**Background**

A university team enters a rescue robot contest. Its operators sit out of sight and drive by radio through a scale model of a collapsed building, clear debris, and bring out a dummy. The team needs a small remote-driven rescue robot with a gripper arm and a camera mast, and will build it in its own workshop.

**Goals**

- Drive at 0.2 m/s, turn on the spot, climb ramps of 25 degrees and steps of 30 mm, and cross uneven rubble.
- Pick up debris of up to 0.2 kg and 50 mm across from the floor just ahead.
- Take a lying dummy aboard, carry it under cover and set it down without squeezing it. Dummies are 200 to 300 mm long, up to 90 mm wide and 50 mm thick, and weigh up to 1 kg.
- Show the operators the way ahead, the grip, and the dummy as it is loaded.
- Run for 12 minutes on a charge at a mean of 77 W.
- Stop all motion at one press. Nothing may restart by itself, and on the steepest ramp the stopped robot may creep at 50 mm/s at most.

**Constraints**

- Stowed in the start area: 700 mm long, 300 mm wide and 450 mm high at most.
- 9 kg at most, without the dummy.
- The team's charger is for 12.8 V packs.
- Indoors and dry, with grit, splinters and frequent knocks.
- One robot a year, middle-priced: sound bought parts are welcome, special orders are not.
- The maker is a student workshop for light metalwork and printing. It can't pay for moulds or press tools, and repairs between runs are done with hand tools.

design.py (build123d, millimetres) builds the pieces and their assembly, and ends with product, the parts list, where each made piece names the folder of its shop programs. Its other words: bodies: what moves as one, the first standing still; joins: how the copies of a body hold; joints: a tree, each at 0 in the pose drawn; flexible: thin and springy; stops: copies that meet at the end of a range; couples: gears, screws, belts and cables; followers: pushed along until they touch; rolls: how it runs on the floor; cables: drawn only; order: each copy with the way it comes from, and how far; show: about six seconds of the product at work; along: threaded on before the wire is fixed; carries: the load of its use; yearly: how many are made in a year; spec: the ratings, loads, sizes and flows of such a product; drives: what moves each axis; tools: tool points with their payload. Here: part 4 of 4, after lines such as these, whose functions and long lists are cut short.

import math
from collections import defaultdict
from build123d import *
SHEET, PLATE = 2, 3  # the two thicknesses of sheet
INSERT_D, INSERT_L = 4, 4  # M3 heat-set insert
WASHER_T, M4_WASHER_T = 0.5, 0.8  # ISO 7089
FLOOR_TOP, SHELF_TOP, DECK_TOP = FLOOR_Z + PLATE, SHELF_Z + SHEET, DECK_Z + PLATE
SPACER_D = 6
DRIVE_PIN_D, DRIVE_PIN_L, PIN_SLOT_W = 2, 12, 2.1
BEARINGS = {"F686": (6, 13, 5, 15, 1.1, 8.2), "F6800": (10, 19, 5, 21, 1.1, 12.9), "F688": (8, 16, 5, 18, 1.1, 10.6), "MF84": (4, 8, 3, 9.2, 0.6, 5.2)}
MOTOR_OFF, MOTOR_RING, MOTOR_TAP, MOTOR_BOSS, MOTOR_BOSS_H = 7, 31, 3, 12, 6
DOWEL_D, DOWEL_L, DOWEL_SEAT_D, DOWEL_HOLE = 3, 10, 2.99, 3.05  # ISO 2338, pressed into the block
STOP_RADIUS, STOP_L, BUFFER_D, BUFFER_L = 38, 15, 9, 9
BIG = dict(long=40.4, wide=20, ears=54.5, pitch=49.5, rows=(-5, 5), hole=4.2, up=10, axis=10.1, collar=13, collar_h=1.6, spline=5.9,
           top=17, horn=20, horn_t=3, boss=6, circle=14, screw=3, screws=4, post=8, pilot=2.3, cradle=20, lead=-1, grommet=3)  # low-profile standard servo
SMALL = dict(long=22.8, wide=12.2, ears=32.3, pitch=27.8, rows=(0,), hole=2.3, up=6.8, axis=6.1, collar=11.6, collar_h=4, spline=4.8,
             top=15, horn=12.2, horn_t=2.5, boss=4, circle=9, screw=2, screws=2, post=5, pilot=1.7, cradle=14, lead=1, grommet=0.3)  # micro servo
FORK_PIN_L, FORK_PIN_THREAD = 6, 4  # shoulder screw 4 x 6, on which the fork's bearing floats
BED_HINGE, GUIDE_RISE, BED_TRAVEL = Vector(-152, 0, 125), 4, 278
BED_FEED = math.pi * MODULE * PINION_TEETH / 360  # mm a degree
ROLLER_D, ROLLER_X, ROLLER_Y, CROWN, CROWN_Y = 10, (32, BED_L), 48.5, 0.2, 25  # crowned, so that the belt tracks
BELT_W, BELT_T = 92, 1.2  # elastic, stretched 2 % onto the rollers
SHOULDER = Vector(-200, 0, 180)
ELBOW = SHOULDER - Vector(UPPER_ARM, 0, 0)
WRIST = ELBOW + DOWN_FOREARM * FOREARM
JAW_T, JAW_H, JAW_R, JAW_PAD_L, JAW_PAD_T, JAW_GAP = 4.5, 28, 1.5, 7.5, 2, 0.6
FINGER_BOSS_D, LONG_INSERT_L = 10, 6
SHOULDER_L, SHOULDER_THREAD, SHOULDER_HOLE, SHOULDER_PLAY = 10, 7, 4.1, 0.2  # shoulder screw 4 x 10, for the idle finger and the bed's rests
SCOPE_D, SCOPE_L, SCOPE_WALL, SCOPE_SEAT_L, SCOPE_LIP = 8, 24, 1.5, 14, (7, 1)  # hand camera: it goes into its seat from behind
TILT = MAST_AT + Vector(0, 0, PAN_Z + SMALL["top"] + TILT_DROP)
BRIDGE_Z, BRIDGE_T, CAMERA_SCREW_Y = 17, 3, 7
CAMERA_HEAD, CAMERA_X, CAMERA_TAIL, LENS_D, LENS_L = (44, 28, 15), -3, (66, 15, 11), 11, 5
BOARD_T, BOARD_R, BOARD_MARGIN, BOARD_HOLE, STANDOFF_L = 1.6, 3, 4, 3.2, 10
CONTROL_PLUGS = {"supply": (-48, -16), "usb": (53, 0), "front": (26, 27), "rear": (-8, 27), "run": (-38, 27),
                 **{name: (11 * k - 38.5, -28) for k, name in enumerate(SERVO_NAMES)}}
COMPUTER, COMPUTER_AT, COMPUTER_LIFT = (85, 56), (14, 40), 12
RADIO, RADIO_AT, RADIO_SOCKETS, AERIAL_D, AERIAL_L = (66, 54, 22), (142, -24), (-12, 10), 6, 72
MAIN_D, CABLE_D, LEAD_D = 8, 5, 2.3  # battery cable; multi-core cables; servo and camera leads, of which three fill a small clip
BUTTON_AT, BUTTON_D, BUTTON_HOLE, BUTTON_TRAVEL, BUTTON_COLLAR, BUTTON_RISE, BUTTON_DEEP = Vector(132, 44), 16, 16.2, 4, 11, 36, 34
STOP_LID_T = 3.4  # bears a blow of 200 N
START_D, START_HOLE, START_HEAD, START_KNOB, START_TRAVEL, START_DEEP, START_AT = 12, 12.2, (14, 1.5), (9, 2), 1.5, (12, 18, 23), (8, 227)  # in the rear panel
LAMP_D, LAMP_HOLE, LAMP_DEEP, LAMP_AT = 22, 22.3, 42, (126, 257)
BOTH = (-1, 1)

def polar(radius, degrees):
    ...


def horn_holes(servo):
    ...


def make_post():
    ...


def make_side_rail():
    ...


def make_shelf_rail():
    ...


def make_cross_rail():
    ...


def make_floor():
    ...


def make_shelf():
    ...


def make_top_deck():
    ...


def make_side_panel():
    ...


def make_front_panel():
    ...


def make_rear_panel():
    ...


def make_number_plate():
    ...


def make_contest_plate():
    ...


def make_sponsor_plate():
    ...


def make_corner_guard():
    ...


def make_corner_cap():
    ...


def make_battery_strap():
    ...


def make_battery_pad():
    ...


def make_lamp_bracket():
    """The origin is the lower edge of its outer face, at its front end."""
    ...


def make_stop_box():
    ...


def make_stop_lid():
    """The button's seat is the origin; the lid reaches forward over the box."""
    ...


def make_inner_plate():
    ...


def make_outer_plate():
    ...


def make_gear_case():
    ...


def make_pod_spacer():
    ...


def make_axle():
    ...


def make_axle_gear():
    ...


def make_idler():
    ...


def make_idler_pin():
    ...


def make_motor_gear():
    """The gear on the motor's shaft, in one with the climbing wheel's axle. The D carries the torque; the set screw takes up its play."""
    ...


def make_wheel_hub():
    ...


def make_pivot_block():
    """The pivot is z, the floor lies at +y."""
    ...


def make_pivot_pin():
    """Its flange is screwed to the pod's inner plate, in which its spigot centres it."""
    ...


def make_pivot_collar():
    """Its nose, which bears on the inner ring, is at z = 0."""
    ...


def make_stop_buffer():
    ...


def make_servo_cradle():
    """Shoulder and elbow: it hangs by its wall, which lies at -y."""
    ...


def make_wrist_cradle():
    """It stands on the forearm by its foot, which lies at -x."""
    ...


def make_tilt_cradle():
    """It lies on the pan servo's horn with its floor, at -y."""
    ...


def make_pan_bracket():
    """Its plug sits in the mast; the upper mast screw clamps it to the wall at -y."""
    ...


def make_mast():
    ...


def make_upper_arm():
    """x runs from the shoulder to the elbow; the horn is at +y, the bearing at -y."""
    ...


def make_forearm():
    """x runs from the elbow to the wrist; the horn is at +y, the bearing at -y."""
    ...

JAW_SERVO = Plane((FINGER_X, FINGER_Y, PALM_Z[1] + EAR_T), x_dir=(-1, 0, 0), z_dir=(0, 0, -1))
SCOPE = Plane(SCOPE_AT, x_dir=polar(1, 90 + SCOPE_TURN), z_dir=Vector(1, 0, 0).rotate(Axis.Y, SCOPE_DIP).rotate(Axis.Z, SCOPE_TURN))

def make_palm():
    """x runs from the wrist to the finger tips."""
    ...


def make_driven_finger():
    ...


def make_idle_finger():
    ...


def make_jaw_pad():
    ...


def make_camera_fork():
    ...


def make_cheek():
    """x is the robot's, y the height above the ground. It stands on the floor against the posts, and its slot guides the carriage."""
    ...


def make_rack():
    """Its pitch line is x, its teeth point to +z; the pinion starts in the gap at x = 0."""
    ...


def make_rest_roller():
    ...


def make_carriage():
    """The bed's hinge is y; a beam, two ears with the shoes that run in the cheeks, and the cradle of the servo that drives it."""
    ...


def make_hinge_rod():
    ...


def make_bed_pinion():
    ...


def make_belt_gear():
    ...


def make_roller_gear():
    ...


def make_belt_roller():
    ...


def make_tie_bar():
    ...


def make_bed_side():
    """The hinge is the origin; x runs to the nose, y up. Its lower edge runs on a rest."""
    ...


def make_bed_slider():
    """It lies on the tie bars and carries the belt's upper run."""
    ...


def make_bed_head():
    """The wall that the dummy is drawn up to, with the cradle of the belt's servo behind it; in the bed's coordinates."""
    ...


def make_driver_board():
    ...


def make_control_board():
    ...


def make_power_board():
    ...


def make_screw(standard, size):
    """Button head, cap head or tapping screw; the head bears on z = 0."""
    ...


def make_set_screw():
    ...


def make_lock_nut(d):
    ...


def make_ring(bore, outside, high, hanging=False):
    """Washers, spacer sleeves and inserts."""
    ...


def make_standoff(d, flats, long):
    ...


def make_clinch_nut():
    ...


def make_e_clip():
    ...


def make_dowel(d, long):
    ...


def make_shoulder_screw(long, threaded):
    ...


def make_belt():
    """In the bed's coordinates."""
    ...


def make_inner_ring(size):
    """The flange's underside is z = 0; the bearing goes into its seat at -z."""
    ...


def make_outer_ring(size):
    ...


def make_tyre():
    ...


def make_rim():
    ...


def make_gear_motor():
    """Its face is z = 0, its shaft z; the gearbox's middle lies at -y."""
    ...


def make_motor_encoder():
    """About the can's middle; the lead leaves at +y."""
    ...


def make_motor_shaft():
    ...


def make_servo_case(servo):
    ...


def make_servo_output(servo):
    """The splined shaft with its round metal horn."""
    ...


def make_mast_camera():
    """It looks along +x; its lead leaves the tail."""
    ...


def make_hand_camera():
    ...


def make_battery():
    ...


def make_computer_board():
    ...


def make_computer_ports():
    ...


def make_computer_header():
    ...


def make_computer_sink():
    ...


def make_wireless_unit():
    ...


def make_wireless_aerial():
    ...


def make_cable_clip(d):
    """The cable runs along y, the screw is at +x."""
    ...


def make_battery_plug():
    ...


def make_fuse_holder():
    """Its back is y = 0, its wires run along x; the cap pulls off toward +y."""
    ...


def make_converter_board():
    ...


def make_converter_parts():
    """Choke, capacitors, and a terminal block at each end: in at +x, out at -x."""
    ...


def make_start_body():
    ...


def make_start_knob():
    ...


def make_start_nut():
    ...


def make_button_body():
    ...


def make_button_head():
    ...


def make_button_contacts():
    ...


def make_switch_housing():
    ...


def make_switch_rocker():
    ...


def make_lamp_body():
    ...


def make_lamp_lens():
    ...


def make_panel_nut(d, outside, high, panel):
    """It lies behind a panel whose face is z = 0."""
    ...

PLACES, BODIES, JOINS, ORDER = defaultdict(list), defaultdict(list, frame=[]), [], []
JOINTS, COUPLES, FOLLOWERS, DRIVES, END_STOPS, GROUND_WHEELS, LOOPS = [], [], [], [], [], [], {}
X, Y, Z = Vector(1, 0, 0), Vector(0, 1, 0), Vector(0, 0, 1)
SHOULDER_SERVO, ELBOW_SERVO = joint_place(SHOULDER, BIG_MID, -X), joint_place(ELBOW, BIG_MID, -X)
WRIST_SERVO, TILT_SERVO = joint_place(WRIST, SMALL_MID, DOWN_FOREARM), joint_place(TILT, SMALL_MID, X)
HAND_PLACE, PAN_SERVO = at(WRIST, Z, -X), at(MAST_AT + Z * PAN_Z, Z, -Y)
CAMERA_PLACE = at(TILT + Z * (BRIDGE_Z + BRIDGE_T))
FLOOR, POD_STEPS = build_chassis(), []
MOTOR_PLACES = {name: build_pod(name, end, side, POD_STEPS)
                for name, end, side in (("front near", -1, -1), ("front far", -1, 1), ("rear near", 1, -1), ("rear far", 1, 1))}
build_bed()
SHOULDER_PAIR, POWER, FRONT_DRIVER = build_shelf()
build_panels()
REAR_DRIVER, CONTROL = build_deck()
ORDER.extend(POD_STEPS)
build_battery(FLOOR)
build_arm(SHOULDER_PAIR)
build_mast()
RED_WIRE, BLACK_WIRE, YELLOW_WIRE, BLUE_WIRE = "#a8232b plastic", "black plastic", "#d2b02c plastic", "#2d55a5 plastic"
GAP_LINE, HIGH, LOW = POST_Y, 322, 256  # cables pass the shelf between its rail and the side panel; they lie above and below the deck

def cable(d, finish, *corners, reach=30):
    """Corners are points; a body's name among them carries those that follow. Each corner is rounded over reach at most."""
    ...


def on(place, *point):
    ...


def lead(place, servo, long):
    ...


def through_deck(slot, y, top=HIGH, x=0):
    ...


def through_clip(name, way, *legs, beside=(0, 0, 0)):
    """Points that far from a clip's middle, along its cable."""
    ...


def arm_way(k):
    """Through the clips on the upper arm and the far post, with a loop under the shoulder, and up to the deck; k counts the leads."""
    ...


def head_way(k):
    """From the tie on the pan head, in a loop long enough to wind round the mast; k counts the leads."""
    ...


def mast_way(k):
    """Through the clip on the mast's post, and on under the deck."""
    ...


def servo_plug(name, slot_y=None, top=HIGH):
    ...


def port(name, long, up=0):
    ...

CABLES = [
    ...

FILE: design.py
    cable(LEAD_D, BLACK_WIRE, "upper arm", *lead(ELBOW_SERVO, BIG, 20), SHOULDER + (-30, 10, -30), "frame", SHOULDER + (-4, 30, -42), (-186, 38, 170), (-152, 48, 174),
          (-152, GAP_LINE, 174), (-152, GAP_LINE, 246), *servo_plug("elbow", -11, HIGH + 3), reach=12),
    cable(LEAD_D, BLACK_WIRE, "forearm", *lead(WRIST_SERVO, SMALL, 8), WRIST + (26, 8, -12), WRIST + (36, 54, -8), ELBOW + (22, 54, -30), *arm_way(2), *servo_plug("wrist", 6), reach=11),
    cable(LEAD_D, BLACK_WIRE, "hand", *lead(HAND_PLACE * JAW_SERVO.location, SMALL, 7), WRIST + (-18, -6, 50), WRIST + (-29, 24, 60), WRIST + (-24, 36, 36),
          "forearm", ELBOW + (4, 36, -34), *arm_way(1), *servo_plug("jaws", 10, HIGH + 3), reach=11),
    cable(LEAD_D, BLACK_WIRE, "hand", *[on(HAND_PLACE * SCOPE.location, 0, 0, -SCOPE_L - z) for z in (0, 10)], WRIST + (-24, 32, 62), WRIST + (-22, 44, 38),
          "forearm", ELBOW + (4, 42, -40), *arm_way(0), *through_deck(0, 16, 310), *port("usb 1", 25, 4)[::-1], reach=11),
    cable(LEAD_D, BLACK_WIRE, *lead(PAN_SERVO, SMALL, 22), *mast_way(0), *through_deck(1, 7), *servo_plug("pan"), reach=16),
    cable(LEAD_D, BLACK_WIRE, "pan head", *lead(TILT_SERVO, SMALL, 14), TILT + (20, -30, -2), TILT + (-8, -32, 4), *head_way(1), *through_deck(1, -7), *servo_plug("tilt"), reach=16),
    cable(LEAD_D, BLACK_WIRE, "camera", *[on(CAMERA_PLACE, CAMERA_X - CAMERA_HEAD[0] / 2 - CAMERA_TAIL[0] - x, 0, CAMERA_TAIL[2] / 2) for x in (0, 13)],
          TILT + (-104, -22, 26), TILT + (-46, -22, 24), *head_way(2), *through_deck(1, 16, HIGH + 8), (-62, 12, HIGH + 2), *port("usb 1", 30, -4)[::-1], reach=16),
    cable(LEAD_D, BLACK_WIRE, *port("usb 2", 26, 4), (-52, 50, 358), (-100, 24, 362), (-114, -8, 330), *[on(CONTROL, Vector(CONTROL_PLUGS["usb"]) + (x, 0, BOARD_T + 3)) for x in (22, 0)], reach=24),
    cable(CABLE_D, BLUE_WIRE, *port("lan", 32), (-102, 30, 366), (-160, 14, 392), (-216, -8, 384), (-236, -36, 334), (-186, -60, 292),
          *through_clip("network front", X, -32), *through_clip("network rear", X, 30),
          *[(RADIO_AT[0] - RADIO[0] / 2 + x, RADIO_AT[1] + RADIO_SOCKETS[0], DECK_TOP + RADIO[2] / 2) for x in (-18, 4)], reach=24),
]

# ---------------------------------------------------------------- pieces

# Machine screws without a lock nut have thread lock, or a dry nylon patch where the liquid would crack ABS, acrylic or polycarbonate.
SCREWS = {**{f"Screw {size}": f"ISO7380 {size}" for size in ("M3x10", "M3x12", "M3x14")},
          **{f"Screw {size}, thread lock": f"ISO7380 {size}" for size in ("M2.5x6", "M3x5", "M3x6", "M3x8", "M4x12")},
          **{f"Screw {size}, nylon patch": f"ISO7380 {size}" for size in ("M2.5x8", "M3x8", "M3x10", "M3x12", "M4x10")},
          **{f"Screw {size}, thread lock": f"ISO4762 {size}" for size in ("M2x6", "M2x10")},
          **{f"Cap screw {size}, thread lock": f"ISO4762 {size}" for size in ("M3x20", "M3x25")},
          "Tapping screw 2.2": "TAPPING 2.2x9.5", "Tapping screw 2.9": "TAPPING 2.9x9.5"}


def copies(piece, shape=None):
    shape = shape or make_screw(*SCREWS[piece].split())
    return [place * shape for place in PLACES[piece]]


if __name__ == "__main__":
    assembly = Compound(children=[
        *copies("Post", make_post()),  # Post
        *copies("Side rail", make_side_rail()),  # Side rail
        *copies("Shelf rail", make_shelf_rail()),  # Shelf rail
        *copies("Cross rail", make_cross_rail()),  # Cross rail
        *copies("Floor", make_floor()),  # Floor
        *copies("Shelf", make_shelf()),  # Shelf
        *copies("Top deck", make_top_deck()),  # Top deck
        *copies("Side panel", make_side_panel()),  # Side panel
        *copies("Front panel", make_front_panel()),  # Front panel
        *copies("Rear panel", make_rear_panel()),  # Rear panel
        *copies("Number plate", make_number_plate()),  # Number plate
        *copies("Contest plate", make_contest_plate()),  # Contest plate
        *copies("Sponsor plate", make_sponsor_plate()),  # Sponsor plate
        *copies("Corner guard", make_corner_guard()),  # Corner guard
        *copies("Corner cap", make_corner_cap()),  # Corner cap
        *copies("Cheek", make_cheek()),  # Cheek
        *copies("Rack", make_rack()),  # Rack
        *copies("Rest roller", make_rest_roller()),  # Rest roller
        *copies("Carriage", make_carriage()),  # Carriage
        *copies("Bed pinion", make_bed_pinion()),  # Bed pinion
        *copies("Hinge rod", make_hinge_rod()),  # Hinge rod
        *copies("Bed side", make_bed_side()),  # Bed side
        *copies("Tie bar", make_tie_bar()),  # Tie bar
        *copies("Bed slider", make_bed_slider()),  # Bed slider
        *copies("Bed head", make_bed_head()),  # Bed head
        *copies("Belt roller", make_belt_roller()),  # Belt roller
        *copies("Roller gear", make_roller_gear()),  # Roller gear
        *copies("Belt gear", make_belt_gear()),  # Belt gear
        *copies("Battery strap", make_battery_strap()),  # Battery strap
        *copies("Battery pad", make_battery_pad()),  # Battery pad
        *copies("Lamp bracket", make_lamp_bracket()),  # Lamp bracket
        *copies("Stop box", make_stop_box()),  # Stop box
        *copies("Stop lid", make_stop_lid()),  # Stop lid
        *copies("Inner plate", make_inner_plate()),  # Inner plate
        *copies("Outer plate", make_outer_plate()),  # Outer plate
        *copies("Gear case", make_gear_case()),  # Gear case
        *copies("Pod spacer", make_pod_spacer()),  # Pod spacer
        *copies("Axle", make_axle()),  # Axle
        *copies("Axle gear", make_axle_gear()),  # Axle gear
        *copies("Idler", make_idler()),  # Idler
        *copies("Idler pin", make_idler_pin()),  # Idler pin
        *copies("Motor gear", make_motor_gear()),  # Motor gear
        *copies("Wheel hub", make_wheel_hub()),  # Wheel hub
        *copies("Pivot block", make_pivot_block()),  # Pivot block
        *copies("Pivot pin", make_pivot_pin()),  # Pivot pin
        *copies("Pivot collar", make_pivot_collar()),  # Pivot collar
        *copies("Stop buffer", make_stop_buffer()),  # Stop buffer
        *copies("Servo cradle", make_servo_cradle()),  # Servo cradle
        *copies("Upper arm", make_upper_arm()),  # Upper arm
        *copies("Forearm", make_forearm()),  # Forearm
        *copies("Wrist cradle", make_wrist_cradle()),  # Wrist cradle
        *copies("Palm", make_palm()),  # Palm
        *copies("Driven finger", make_driven_finger()),  # Driven finger
        *copies("Idle finger", make_idle_finger()),  # Idle finger
        *copies("Jaw pad", make_jaw_pad()),  # Jaw pad
        *copies("Mast", make_mast()),  # Mast
        *copies("Pan bracket", make_pan_bracket()),  # Pan bracket
        *copies("Tilt cradle", make_tilt_cradle()),  # Tilt cradle
        *copies("Camera fork", make_camera_fork()),  # Camera fork
        *copies("Driver board", make_driver_board()),  # Driver board
        *copies("Control board", make_control_board()),  # Control board
        *copies("Power board", make_power_board()),  # Power board
        *copies("Tyre", make_tyre()),  # Tyre
        *copies("Wheel rim", make_rim()),  # Wheel rim
        *copies("Gear motor", make_gear_motor()),  # Gear motor
        *copies("Motor encoder", make_motor_encoder()),  # Motor encoder
        *copies("Motor shaft", make_motor_shaft()),  # Motor shaft
        *copies("Standard servo case", make_servo_case(BIG)),  # Standard servo case
        *copies("Standard servo output", make_servo_output(BIG)),  # Standard servo output
        *copies("Micro servo case", make_servo_case(SMALL)),  # Micro servo case
        *copies("Micro servo output", make_servo_output(SMALL)),  # Micro servo output
        *copies("Winch servo case", make_servo_case(BIG)),  # Winch servo case
        *copies("Winch servo output", make_servo_output(BIG)),  # Winch servo output
        *copies("Belt servo case", make_servo_case(SMALL)),  # Belt servo case
        *copies("Belt servo output", make_servo_output(SMALL)),  # Belt servo output
        *copies("Belt", make_belt()),  # Belt
        *copies("Bearing F686 outer ring", make_outer_ring("F686")),  # Bearing F686 outer ring
        *copies("Bearing F686 inner ring", make_inner_ring("F686")),  # Bearing F686 inner ring
        *copies("Bearing F6800 outer ring", make_outer_ring("F6800")),  # Bearing F6800 outer ring
        *copies("Bearing F6800 inner ring", make_inner_ring("F6800")),  # Bearing F6800 inner ring
        *copies("Bearing F688 outer ring", make_outer_ring("F688")),  # Bearing F688 outer ring
        *copies("Bearing F688 inner ring", make_inner_ring("F688")),  # Bearing F688 inner ring
        *copies("Bearing MF84 outer ring", make_outer_ring("MF84")),  # Bearing MF84 outer ring
        *copies("Bearing MF84 inner ring", make_inner_ring("MF84")),  # Bearing MF84 inner ring
        *copies("Mast camera", make_mast_camera()),  # Mast camera
        *copies("Hand camera", make_hand_camera()),  # Hand camera
        *copies("Battery", make_battery()),  # Battery
        *copies("Battery plug", make_battery_plug()),  # Battery plug
        *copies("Fuse holder", make_fuse_holder()),  # Fuse holder
        *copies("Converter board", make_converter_board()),  # Converter board
        *copies("Converter parts", make_converter_parts()),  # Converter parts
        *copies("Computer board", make_computer_board()),  # Computer board
        *copies("Computer ports", make_computer_ports()),  # Computer ports
        *copies("Computer header", make_computer_header()),  # Computer header
        *copies("Computer heat sink", make_computer_sink()),  # Computer heat sink
        *copies("Wireless unit", make_wireless_unit()),  # Wireless unit
        *copies("Wireless aerial", make_wireless_aerial()),  # Wireless aerial
        *copies("Emergency stop body", make_button_body()),  # Emergency stop body
        *copies("Emergency stop head", make_button_head()),  # Emergency stop head
        *copies("Emergency stop nut", make_panel_nut(BUTTON_D, 20, 4, STOP_LID_T)),  # Emergency stop nut
        *copies("Emergency stop contacts", make_button_contacts()),  # Emergency stop contacts
        *copies("Start button body", make_start_body()),  # Start button body
        *copies("Start button knob", make_start_knob()),  # Start button knob
        *copies("Start button nut", make_start_nut()),  # Start button nut
        *copies("Main switch housing", make_switch_housing()),  # Main switch housing
        *copies("Main switch rocker", make_switch_rocker()),  # Main switch rocker
        *copies("Lamp body", make_lamp_body()),  # Lamp body
        *copies("Lamp lens", make_lamp_lens()),  # Lamp lens
        *copies("Lamp nut", make_panel_nut(LAMP_D, 29, 5, SHEET)),  # Lamp nut
        *copies("Cable clip 5", make_cable_clip(CABLE_D)),  # Cable clip 5
        *copies("Cable clip 8", make_cable_clip(MAIN_D)),  # Cable clip 8
        *copies("Cable clip 10", make_cable_clip(2 * CABLE_D)),  # Cable clip 10
        *copies("Standoff M3", make_standoff(3, 5.5, STANDOFF_L)),  # Standoff M3
        *copies("Standoff M2.5", make_standoff(2.5, 5, COMPUTER_LIFT)),  # Standoff M2.5
        *copies("Stop sleeve", make_ring(3.2, SPACER_D, STOP_L)),  # Stop sleeve
        *copies("Insert M3x4", make_ring(3, INSERT_D, INSERT_L, hanging=True)),  # Insert M3x4
        *copies("Insert M3x6", make_ring(3, INSERT_D, LONG_INSERT_L, hanging=True)),  # Insert M3x6
        *copies("Washer M3", make_ring(3.2, 7, WASHER_T)),  # Washer M3
        *copies("Washer M4", make_ring(4.3, 9, M4_WASHER_T)),  # Washer M4
        *copies("Clinch nut", make_clinch_nut()),  # Clinch nut
        *copies("E-clip", make_e_clip()),  # E-clip
        *copies("Drive pin", make_dowel(DRIVE_PIN_D, DRIVE_PIN_L)),  # Drive pin
        *copies("Dowel", make_dowel(DOWEL_D, DOWEL_L)),  # Dowel
        *copies("Set screw, thread lock", make_set_screw()),  # Set screw, thread lock
        *copies("Shoulder screw 4x6, thread lock", make_shoulder_screw(FORK_PIN_L, FORK_PIN_THREAD)),  # Shoulder screw 4x6, thread lock
        *copies("Shoulder screw 4x10, thread lock", make_shoulder_screw(SHOULDER_L, SHOULDER_THREAD)),  # Shoulder screw 4x10, thread lock
        *copies("Lock nut M3", make_lock_nut(3)),  # Lock nut M3
        *copies("Lock nut M4", make_lock_nut(4)),  # Lock nut M4
        *copies("Screw M2x6, thread lock"),  # Screw M2x6, thread lock
        *copies("Screw M2x10, thread lock"),  # Screw M2x10, thread lock
        *copies("Screw M2.5x6, thread lock"),  # Screw M2.5x6, thread lock
        *copies("Screw M2.5x8, nylon patch"),  # Screw M2.5x8, nylon patch
        *copies("Screw M3x5, thread lock"),  # Screw M3x5, thread lock
        *copies("Screw M3x6, thread lock"),  # Screw M3x6, thread lock
        *copies("Screw M3x8, thread lock"),  # Screw M3x8, thread lock
        *copies("Screw M3x8, nylon patch"),  # Screw M3x8, nylon patch
        *copies("Screw M3x10, nylon patch"),  # Screw M3x10, nylon patch
        *copies("Screw M3x10"),  # Screw M3x10
        *copies("Screw M3x12"),  # Screw M3x12
        *copies("Screw M3x14"),  # Screw M3x14
        *copies("Screw M3x12, nylon patch"),  # Screw M3x12, nylon patch
        *copies("Cap screw M3x20, thread lock"),  # Cap screw M3x20, thread lock
        *copies("Cap screw M3x25, thread lock"),  # Cap screw M3x25, thread lock
        *copies("Screw M4x10, nylon patch"),  # Screw M4x10, nylon patch
        *copies("Screw M4x12, thread lock"),  # Screw M4x12, thread lock
        *copies("Tapping screw 2.2"),  # Tapping screw 2.2
        *copies("Tapping screw 2.9"),  # Tapping screw 2.9
    ])


def thread(d, pitch, start, end, male=False):
    return {"male": male, "d": d, "pitch": pitch, "from": tuple(start), "to": tuple(end)}


def made(name, material, finish, *threads):
    return {name: {"folder": name.lower().replace(" ", "_"), "material": material, "finish": finish} | ({"threads": list(threads)} if threads else {})}


def bought(name, sold_as, material, finish, grams, *threads, **more):
    return {name: {"bought": sold_as, "material": material, "finish": finish, "grams": grams, **more} | ({"threads": list(threads)} if threads else {})}


def servo_pieces(kind, servo, sold_as, grams):
    pitch = {3: 0.5, 2: 0.4}[servo["screw"]]
    taps = [thread(servo["screw"], pitch, s + Z * servo["top"], s + Z * (servo["top"] - servo["horn_t"])) for s in horn_holes(servo)]
    return (bought(f"{kind} servo case", sold_as, "pa6, glass-filled", "black plastic", grams)
            | bought(f"{kind} servo output", sold_as, "aluminium", "plain aluminium", grams / 16, *taps))


def bearing_pieces(size, grams):
    sold_as = "flanged ball bearing {}ZZ {} x {} x {}".format(size, *BEARINGS[size][:3])
    return (bought(f"Bearing {size} outer ring", sold_as, "bearing steel", "steel", round(0.7 * grams, 2))
            | bought(f"Bearing {size} inner ring", sold_as, "bearing steel", "steel", round(0.3 * grams, 2)))


ALU, ALU_SHEET, STEEL, BARE = "aluminium 6061-T6", "aluminium 5052-H32", "free-cutting steel 11SMnPb30", "plain aluminium"
BLUE, BLACK, BEIGE, PALE = "#3563b0 plastic", "#1d1e24 plastic", "#b9b08a plastic", "#b9b7c2 plastic"
MOTOR = "gear motor 37 x 73 mm, 100:1, 12 V, 100 rpm free, 0.8 N m, 5.5 A at stall, with 5 V encoder and lead"
WHEEL = "model car wheel with glued rubber tyre, 60 x 25, 12 mm hexagon"
PC_UNIT = "single-board computer 85 x 56, 5 V 4 W, with heat sink"
RADIO_UNIT = "wireless LAN unit, 5 V 2 W, with aerial"
BUTTON = "emergency stop switch for a 16 mm hole, tall 31 mm mushroom head, twist release, 1 NC 3 A"
SWITCH = "rectangular rocker switch 31 x 25, cut-out 28.5 x 22, 1-pole, 20 A"
START = "panel push button 12 mm, momentary, raised, 2 A"
CONVERTER_UNIT = "step-down converter module 48 x 36, 12 V in, 6 V 15 A out, with screw terminals"
LAMP = "panel indicator for a 22 mm hole, red LED, 12 V 0.2 W, with leads"

product = {
    "name": "Rescue contest robot with four wheel pods, gripper arm and camera mast",
    "yearly": 1,
    "pieces": {
        **made("Post", ALU, BARE), **made("Side rail", "aluminium 6063-T6", BARE), **made("Shelf rail", "aluminium 6063-T6", BARE),
        **made("Cross rail", "aluminium 6063-T6", BARE), **made("Mast", "aluminium 6063-T6", BARE),
        **made("Floor", ALU_SHEET, BARE), **made("Shelf", ALU_SHEET, BARE), **made("Top deck", "PC", "#4a6aa8 plastic"),
        **made("Side panel", "acrylic", BLUE), **made("Front panel", "acrylic", BLUE), **made("Rear panel", ALU_SHEET, "blue anodised"),
        **made("Number plate", "acrylic", "white plastic"), **made("Contest plate", "acrylic", "white plastic"), **made("Sponsor plate", "acrylic", "#d8542c plastic"),
        **made("Corner guard", "PETG", BEIGE), **made("Corner cap", "PETG", BEIGE),
        **made("Stop box", "PETG", "#45474d plastic"), **made("Stop lid", "PETG", "#d4b82a plastic"),
        **made("Cheek", ALU_SHEET, "grey anodised"), **made("Rack", ALU, BARE), **made("Rest roller", "PA6", "white plastic"), **made("Carriage", "PA12", BLACK),
        **made("Bed pinion", STEEL, "steel"), **made("Hinge rod", STEEL, "steel"), **made("Bed side", "acetal (POM)", "#7d7674 plastic"), **made("Tie bar", ALU, BARE),
        **made("Bed slider", "acetal (POM)", "white plastic"), **made("Bed head", "PA12", BLACK), **made("Belt roller", ALU, BARE),
        **made("Roller gear", STEEL, "steel"), **made("Belt gear", ALU, BARE),
        **made("Battery pad", "foam", "black foam"),
        **made("Battery strap", ALU_SHEET, BARE), **made("Lamp bracket", ALU_SHEET, BARE),
        **made("Inner plate", ALU_SHEET, BARE), **made("Outer plate", ALU_SHEET, "black anodised"), **made("Gear case", "PETG", BLACK),
        **made("Pod spacer", ALU, BARE), **made("Axle", STEEL, "steel"), **made("Idler pin", STEEL, "steel"), **made("Motor gear", STEEL, "steel"),
        **made("Axle gear", "acetal (POM)", "white plastic"), **made("Idler", "PA6", "#2f62b5 plastic"), **made("Wheel hub", ALU, BARE),
        **made("Pivot block", ALU, BARE), **made("Pivot pin", "steel C45", "steel"), **made("Pivot collar", STEEL, "steel"),
        **made("Stop buffer", "rubber", "black rubber"),
        **made("Upper arm", ALU_SHEET, BARE), **made("Forearm", ALU_SHEET, "black anodised"),
        **made("Servo cradle", "PA12", BLACK), **made("Wrist cradle", "PA12", BLACK), **made("Palm", "PA12", BLACK),
        **made("Driven finger", "PA12", BLACK), **made("Idle finger", "PA12", BLACK), **made("Jaw pad", "rubber", "black rubber"),
        **made("Pan bracket", "PA12", PALE), **made("Tilt cradle", "PA12", PALE), **made("Camera fork", "PA12", PALE),
        **made("Driver board", "FR4", "green"), **made("Control board", "FR4", "green"), **made("Power board", "FR4", "green"),

        **{name: {"bought": size} for name, size in SCREWS.items()},
        **{f"Lock nut M{d}": {"bought": f"ISO10511 M{d}"} for d in (3, 4)},
        **{f"Washer M{d}": {"bought": f"ISO7089 M{d}"} for d in (3, 4)},
        "Set screw, thread lock": {"bought": "ISO4026 M3x4"}, "E-clip": {"bought": "DIN6799 5", "flexible": True},
        "Clinch nut": {"bought": "CLINCH M3"}, "Insert M3x4": {"bought": "INSERT M3x4"}, "Insert M3x6": {"bought": "INSERT M3x6"},
        "Drive pin": {"bought": "ISO2338 2x12"}, "Dowel": {"bought": "ISO2338 3x10"},
        **bought("Shoulder screw 4x6, thread lock", "precision shoulder screw 4 x 6, thread M3 x 4", "stainless steel", "stainless steel", 1.7,
                 thread(3, 0.5, (0, 0, 0), Z * -FORK_PIN_THREAD, True)),
        **bought("Shoulder screw 4x10, thread lock", "shoulder screw 4 x 10, M3, 12.9", "alloy steel 12.9", "blackened steel", 2,
                 thread(3, 0.5, (0, 0, 0), Z * -SHOULDER_THREAD, True)),
        **bought("Standoff M3", "hexagon standoff M3 x 10, female-female, 5.5 across flats, brass", "brass", "brass", 1.76,
                 *[thread(3, 0.5, (0, 0, z), (0, 0, STANDOFF_L / 2)) for z in (0, STANDOFF_L)]),
        **bought("Standoff M2.5", "hexagon standoff M2.5 x 12, female-female, 5 across flats, brass", "brass", "brass", 1.83,
                 *[thread(2.5, 0.45, (0, 0, z), (0, 0, COMPUTER_LIFT / 2)) for z in (0, COMPUTER_LIFT)]),
        **bought("Stop sleeve", "steel round spacer M3 x 15, plain, outside 6", "steel", "zinc steel", 2.4),
        **bought("Belt", "endless elastic conveyor belt, rough top, 92 x 1.2, 620 long", "TPU", "dark grey rubber", 80, flexible=True),
        **bought("Cable clip 5", "nylon P-clip 5 mm, 10 wide, black", "pa6", "black plastic", 0.6, flexible=True),
        **bought("Cable clip 8", "nylon P-clip 8 mm, 10 wide, black", "pa6", "black plastic", 0.8, flexible=True),
        **bought("Cable clip 10", "nylon P-clip 10 mm, 10 wide, natural", "pa6", "white plastic", 0.9, flexible=True),
        **bought("Battery plug", "XT60 plug and socket on the battery's cable, 60 A", "pa66", "yellow plastic", 7),
        **bought("Fuse holder", "in-line holder with cap and mini blade fuse 20 A 32 V", "pvc", "black plastic", 10),
        **bought("Converter board", CONVERTER_UNIT, "FR4", "#2b6a3c plastic", 8), **bought("Converter parts", CONVERTER_UNIT, "ferrite and plastic", "dark grey plastic", 16),
        **bearing_pieces("F686", 3.1), **bearing_pieces("F6800", 6.1), **bearing_pieces("F688", 4.5), **bearing_pieces("MF84", 0.6),
        **bought("Wheel rim", WHEEL, "ABS", "#adaca6 plastic", 13), **bought("Tyre", WHEEL, "rubber", "black rubber", 24),
        **bought("Gear motor", MOTOR, "steel", "zinc steel", 195,
                 *[thread(3, 0.5, s := polar(MOTOR_RING / 2, a) - Y * MOTOR_OFF, s - Z * MOTOR_TAP) for a in range(30, 360, 60)]),
        **bought("Motor encoder", MOTOR, "ABS", "black plastic", 10), **bought("Motor shaft", MOTOR, "steel", "steel", 7),
        **servo_pieces("Standard", BIG, "hobby servo standard low profile 40 x 20 x 26, metal gears 250:1, potentiometer, 200 deg, 6 V, 2.5 N m", 56),
        **servo_pieces("Micro", SMALL, "hobby servo micro 23 x 12, steel gears, potentiometer, 270 deg, 6 V, 0.7 N m", 20),
        **servo_pieces("Winch", BIG, "hobby winch servo standard low profile 40 x 20 x 26, metal gears 250:1, potentiometer, 5 turns, 6 V, 2.5 N m", 56),
        **servo_pieces("Belt", SMALL, "hobby servo micro 23 x 12, steel gears, continuous rotation, 6 V, 0.7 N m", 20),
        **bought("Mast camera", "USB camera with microphone, 5 V 1 W", "ABS", "black plastic", 38,
                 *[thread(3, 0.5, (0, k * CAMERA_SCREW_Y, 0), (0, k * CAMERA_SCREW_Y, 6)) for k in BOTH]),
        **bought("Hand camera", "USB inspection camera 8 mm with LED ring, 5 V 0.7 W", "stainless steel", "black plastic", 5),
        **bought("Battery", "LiFePO4 battery pack 12.8 V 4 Ah with 25 A protection board and thermistor", "lithium cells in pvc", "#3a3d45 plastic", 560),
        **bought("Computer board", PC_UNIT, "FR4", "#2b6a3c plastic", 26), **bought("Computer ports", PC_UNIT, "steel", "nickel", 16),
        **bought("Computer header", PC_UNIT, "pa6", "black plastic", 4), **bought("Computer heat sink", PC_UNIT, "aluminium", "#1d1e24 paint", 5),
        **bought("Wireless unit", RADIO_UNIT, "ABS", "#66708f plastic", 60), **bought("Wireless aerial", RADIO_UNIT, "TPE", "black plastic", 5),
        **bought("Emergency stop body", BUTTON, "pa6", "black plastic", 5, thread(BUTTON_D, 1, (0, 0, -9.5), (0, 0, -0.5), True)),
        **bought("Emergency stop head", BUTTON, "pa6", "red plastic", 6), **bought("Emergency stop contacts", BUTTON, "pa6", "grey plastic", 5),
        **bought("Emergency stop nut", BUTTON, "pa6", "grey plastic", 1.5, thread(BUTTON_D, 1, Z * -(STOP_LID_T + 4), Z * -STOP_LID_T)),
        **bought("Start button body", START, "stainless steel 304", "stainless steel", 5, thread(START_D, 0.75, (0, 0, 0), Z * -START_DEEP[0], True)),
        **bought("Start button knob", START, "stainless steel 304", "stainless steel", 0.8),
        **bought("Start button nut", START, "nickel brass", "nickel", 1.1, thread(START_D, 0.75, Z * -SHEET, Z * -(SHEET + 3))),
        **bought("Main switch housing", SWITCH, "pa66", "black plastic", 9.4), **bought("Main switch rocker", SWITCH, "pa66", "black plastic", 3.1),
        **bought("Lamp body", LAMP, "pa6", "black plastic", 13.7, thread(LAMP_D, 1.5, (0, 0, 0), (0, 0, -27.3), True)),
        **bought("Lamp lens", LAMP, "pc", "red plastic", 3.6), **bought("Lamp nut", LAMP, "pa6", "black plastic", 2, thread(LAMP_D, 1.5, (0, 0, -2), (0, 0, -7))),
    },
    "bodies": dict(BODIES),
    "joins": JOINS,
    "joints": JOINTS,
    "stops": END_STOPS,
    "couples": COUPLES,
    "followers": FOLLOWERS,
    "drives": DRIVES,
    "rolls": {"along": [-1, 0, 0], "wheels": GROUND_WHEELS},
    # The payloads are estimates: debris in the jaws, a dummy on the bed.
    "tools": [{"on": "Jaw pad-1", "at": tuple(on(PLACES["Jaw pad"][0], 0, 0, JAW_PAD_T)), "payload_kg": 0.2},
              {"on": "Belt-1", "at": tuple(BED_HINGE + (sum(ROLLER_X) / 2, 0, ROLLER_D / 2 + BELT_T)), "payload_kg": 1}],
    "carries": [{"on": ["Bed slider-1"], "newtons": 10}],
    "cables": CABLES,
    "order": ORDER,
    "show": [
        {"move": {"roll": 200, "pan": 180, "tilt": -15, "shoulder": -40, "elbow": 60, "wrist": -50, "jaws": 38}, "seconds": 1.4},
        {"move": {"shoulder": -60, "elbow": 76, "wrist": -72}, "seconds": 0.5},
        {"move": {"jaws": 14}, "seconds": 0.4},
        {"move": {"shoulder": 35, "elbow": 45, "wrist": -70, "pan": 35, "tilt": -45}, "seconds": 1},
        {"move": {"bed": BED_TRAVEL / BED_FEED}, "seconds": 1.4},
        {"move": {"roll": 0, "belt": 1440}, "seconds": 1.2},
        {"move": {"bed": 0, "shoulder": 0, "elbow": 0, "wrist": 0, "jaws": 0, "pan": 0, "tilt": 0}, "seconds": 1.4}],
    "spec": {"grams": 7000, "volts": 12.8, "watts": 77, "run_hours": 0.2},
}
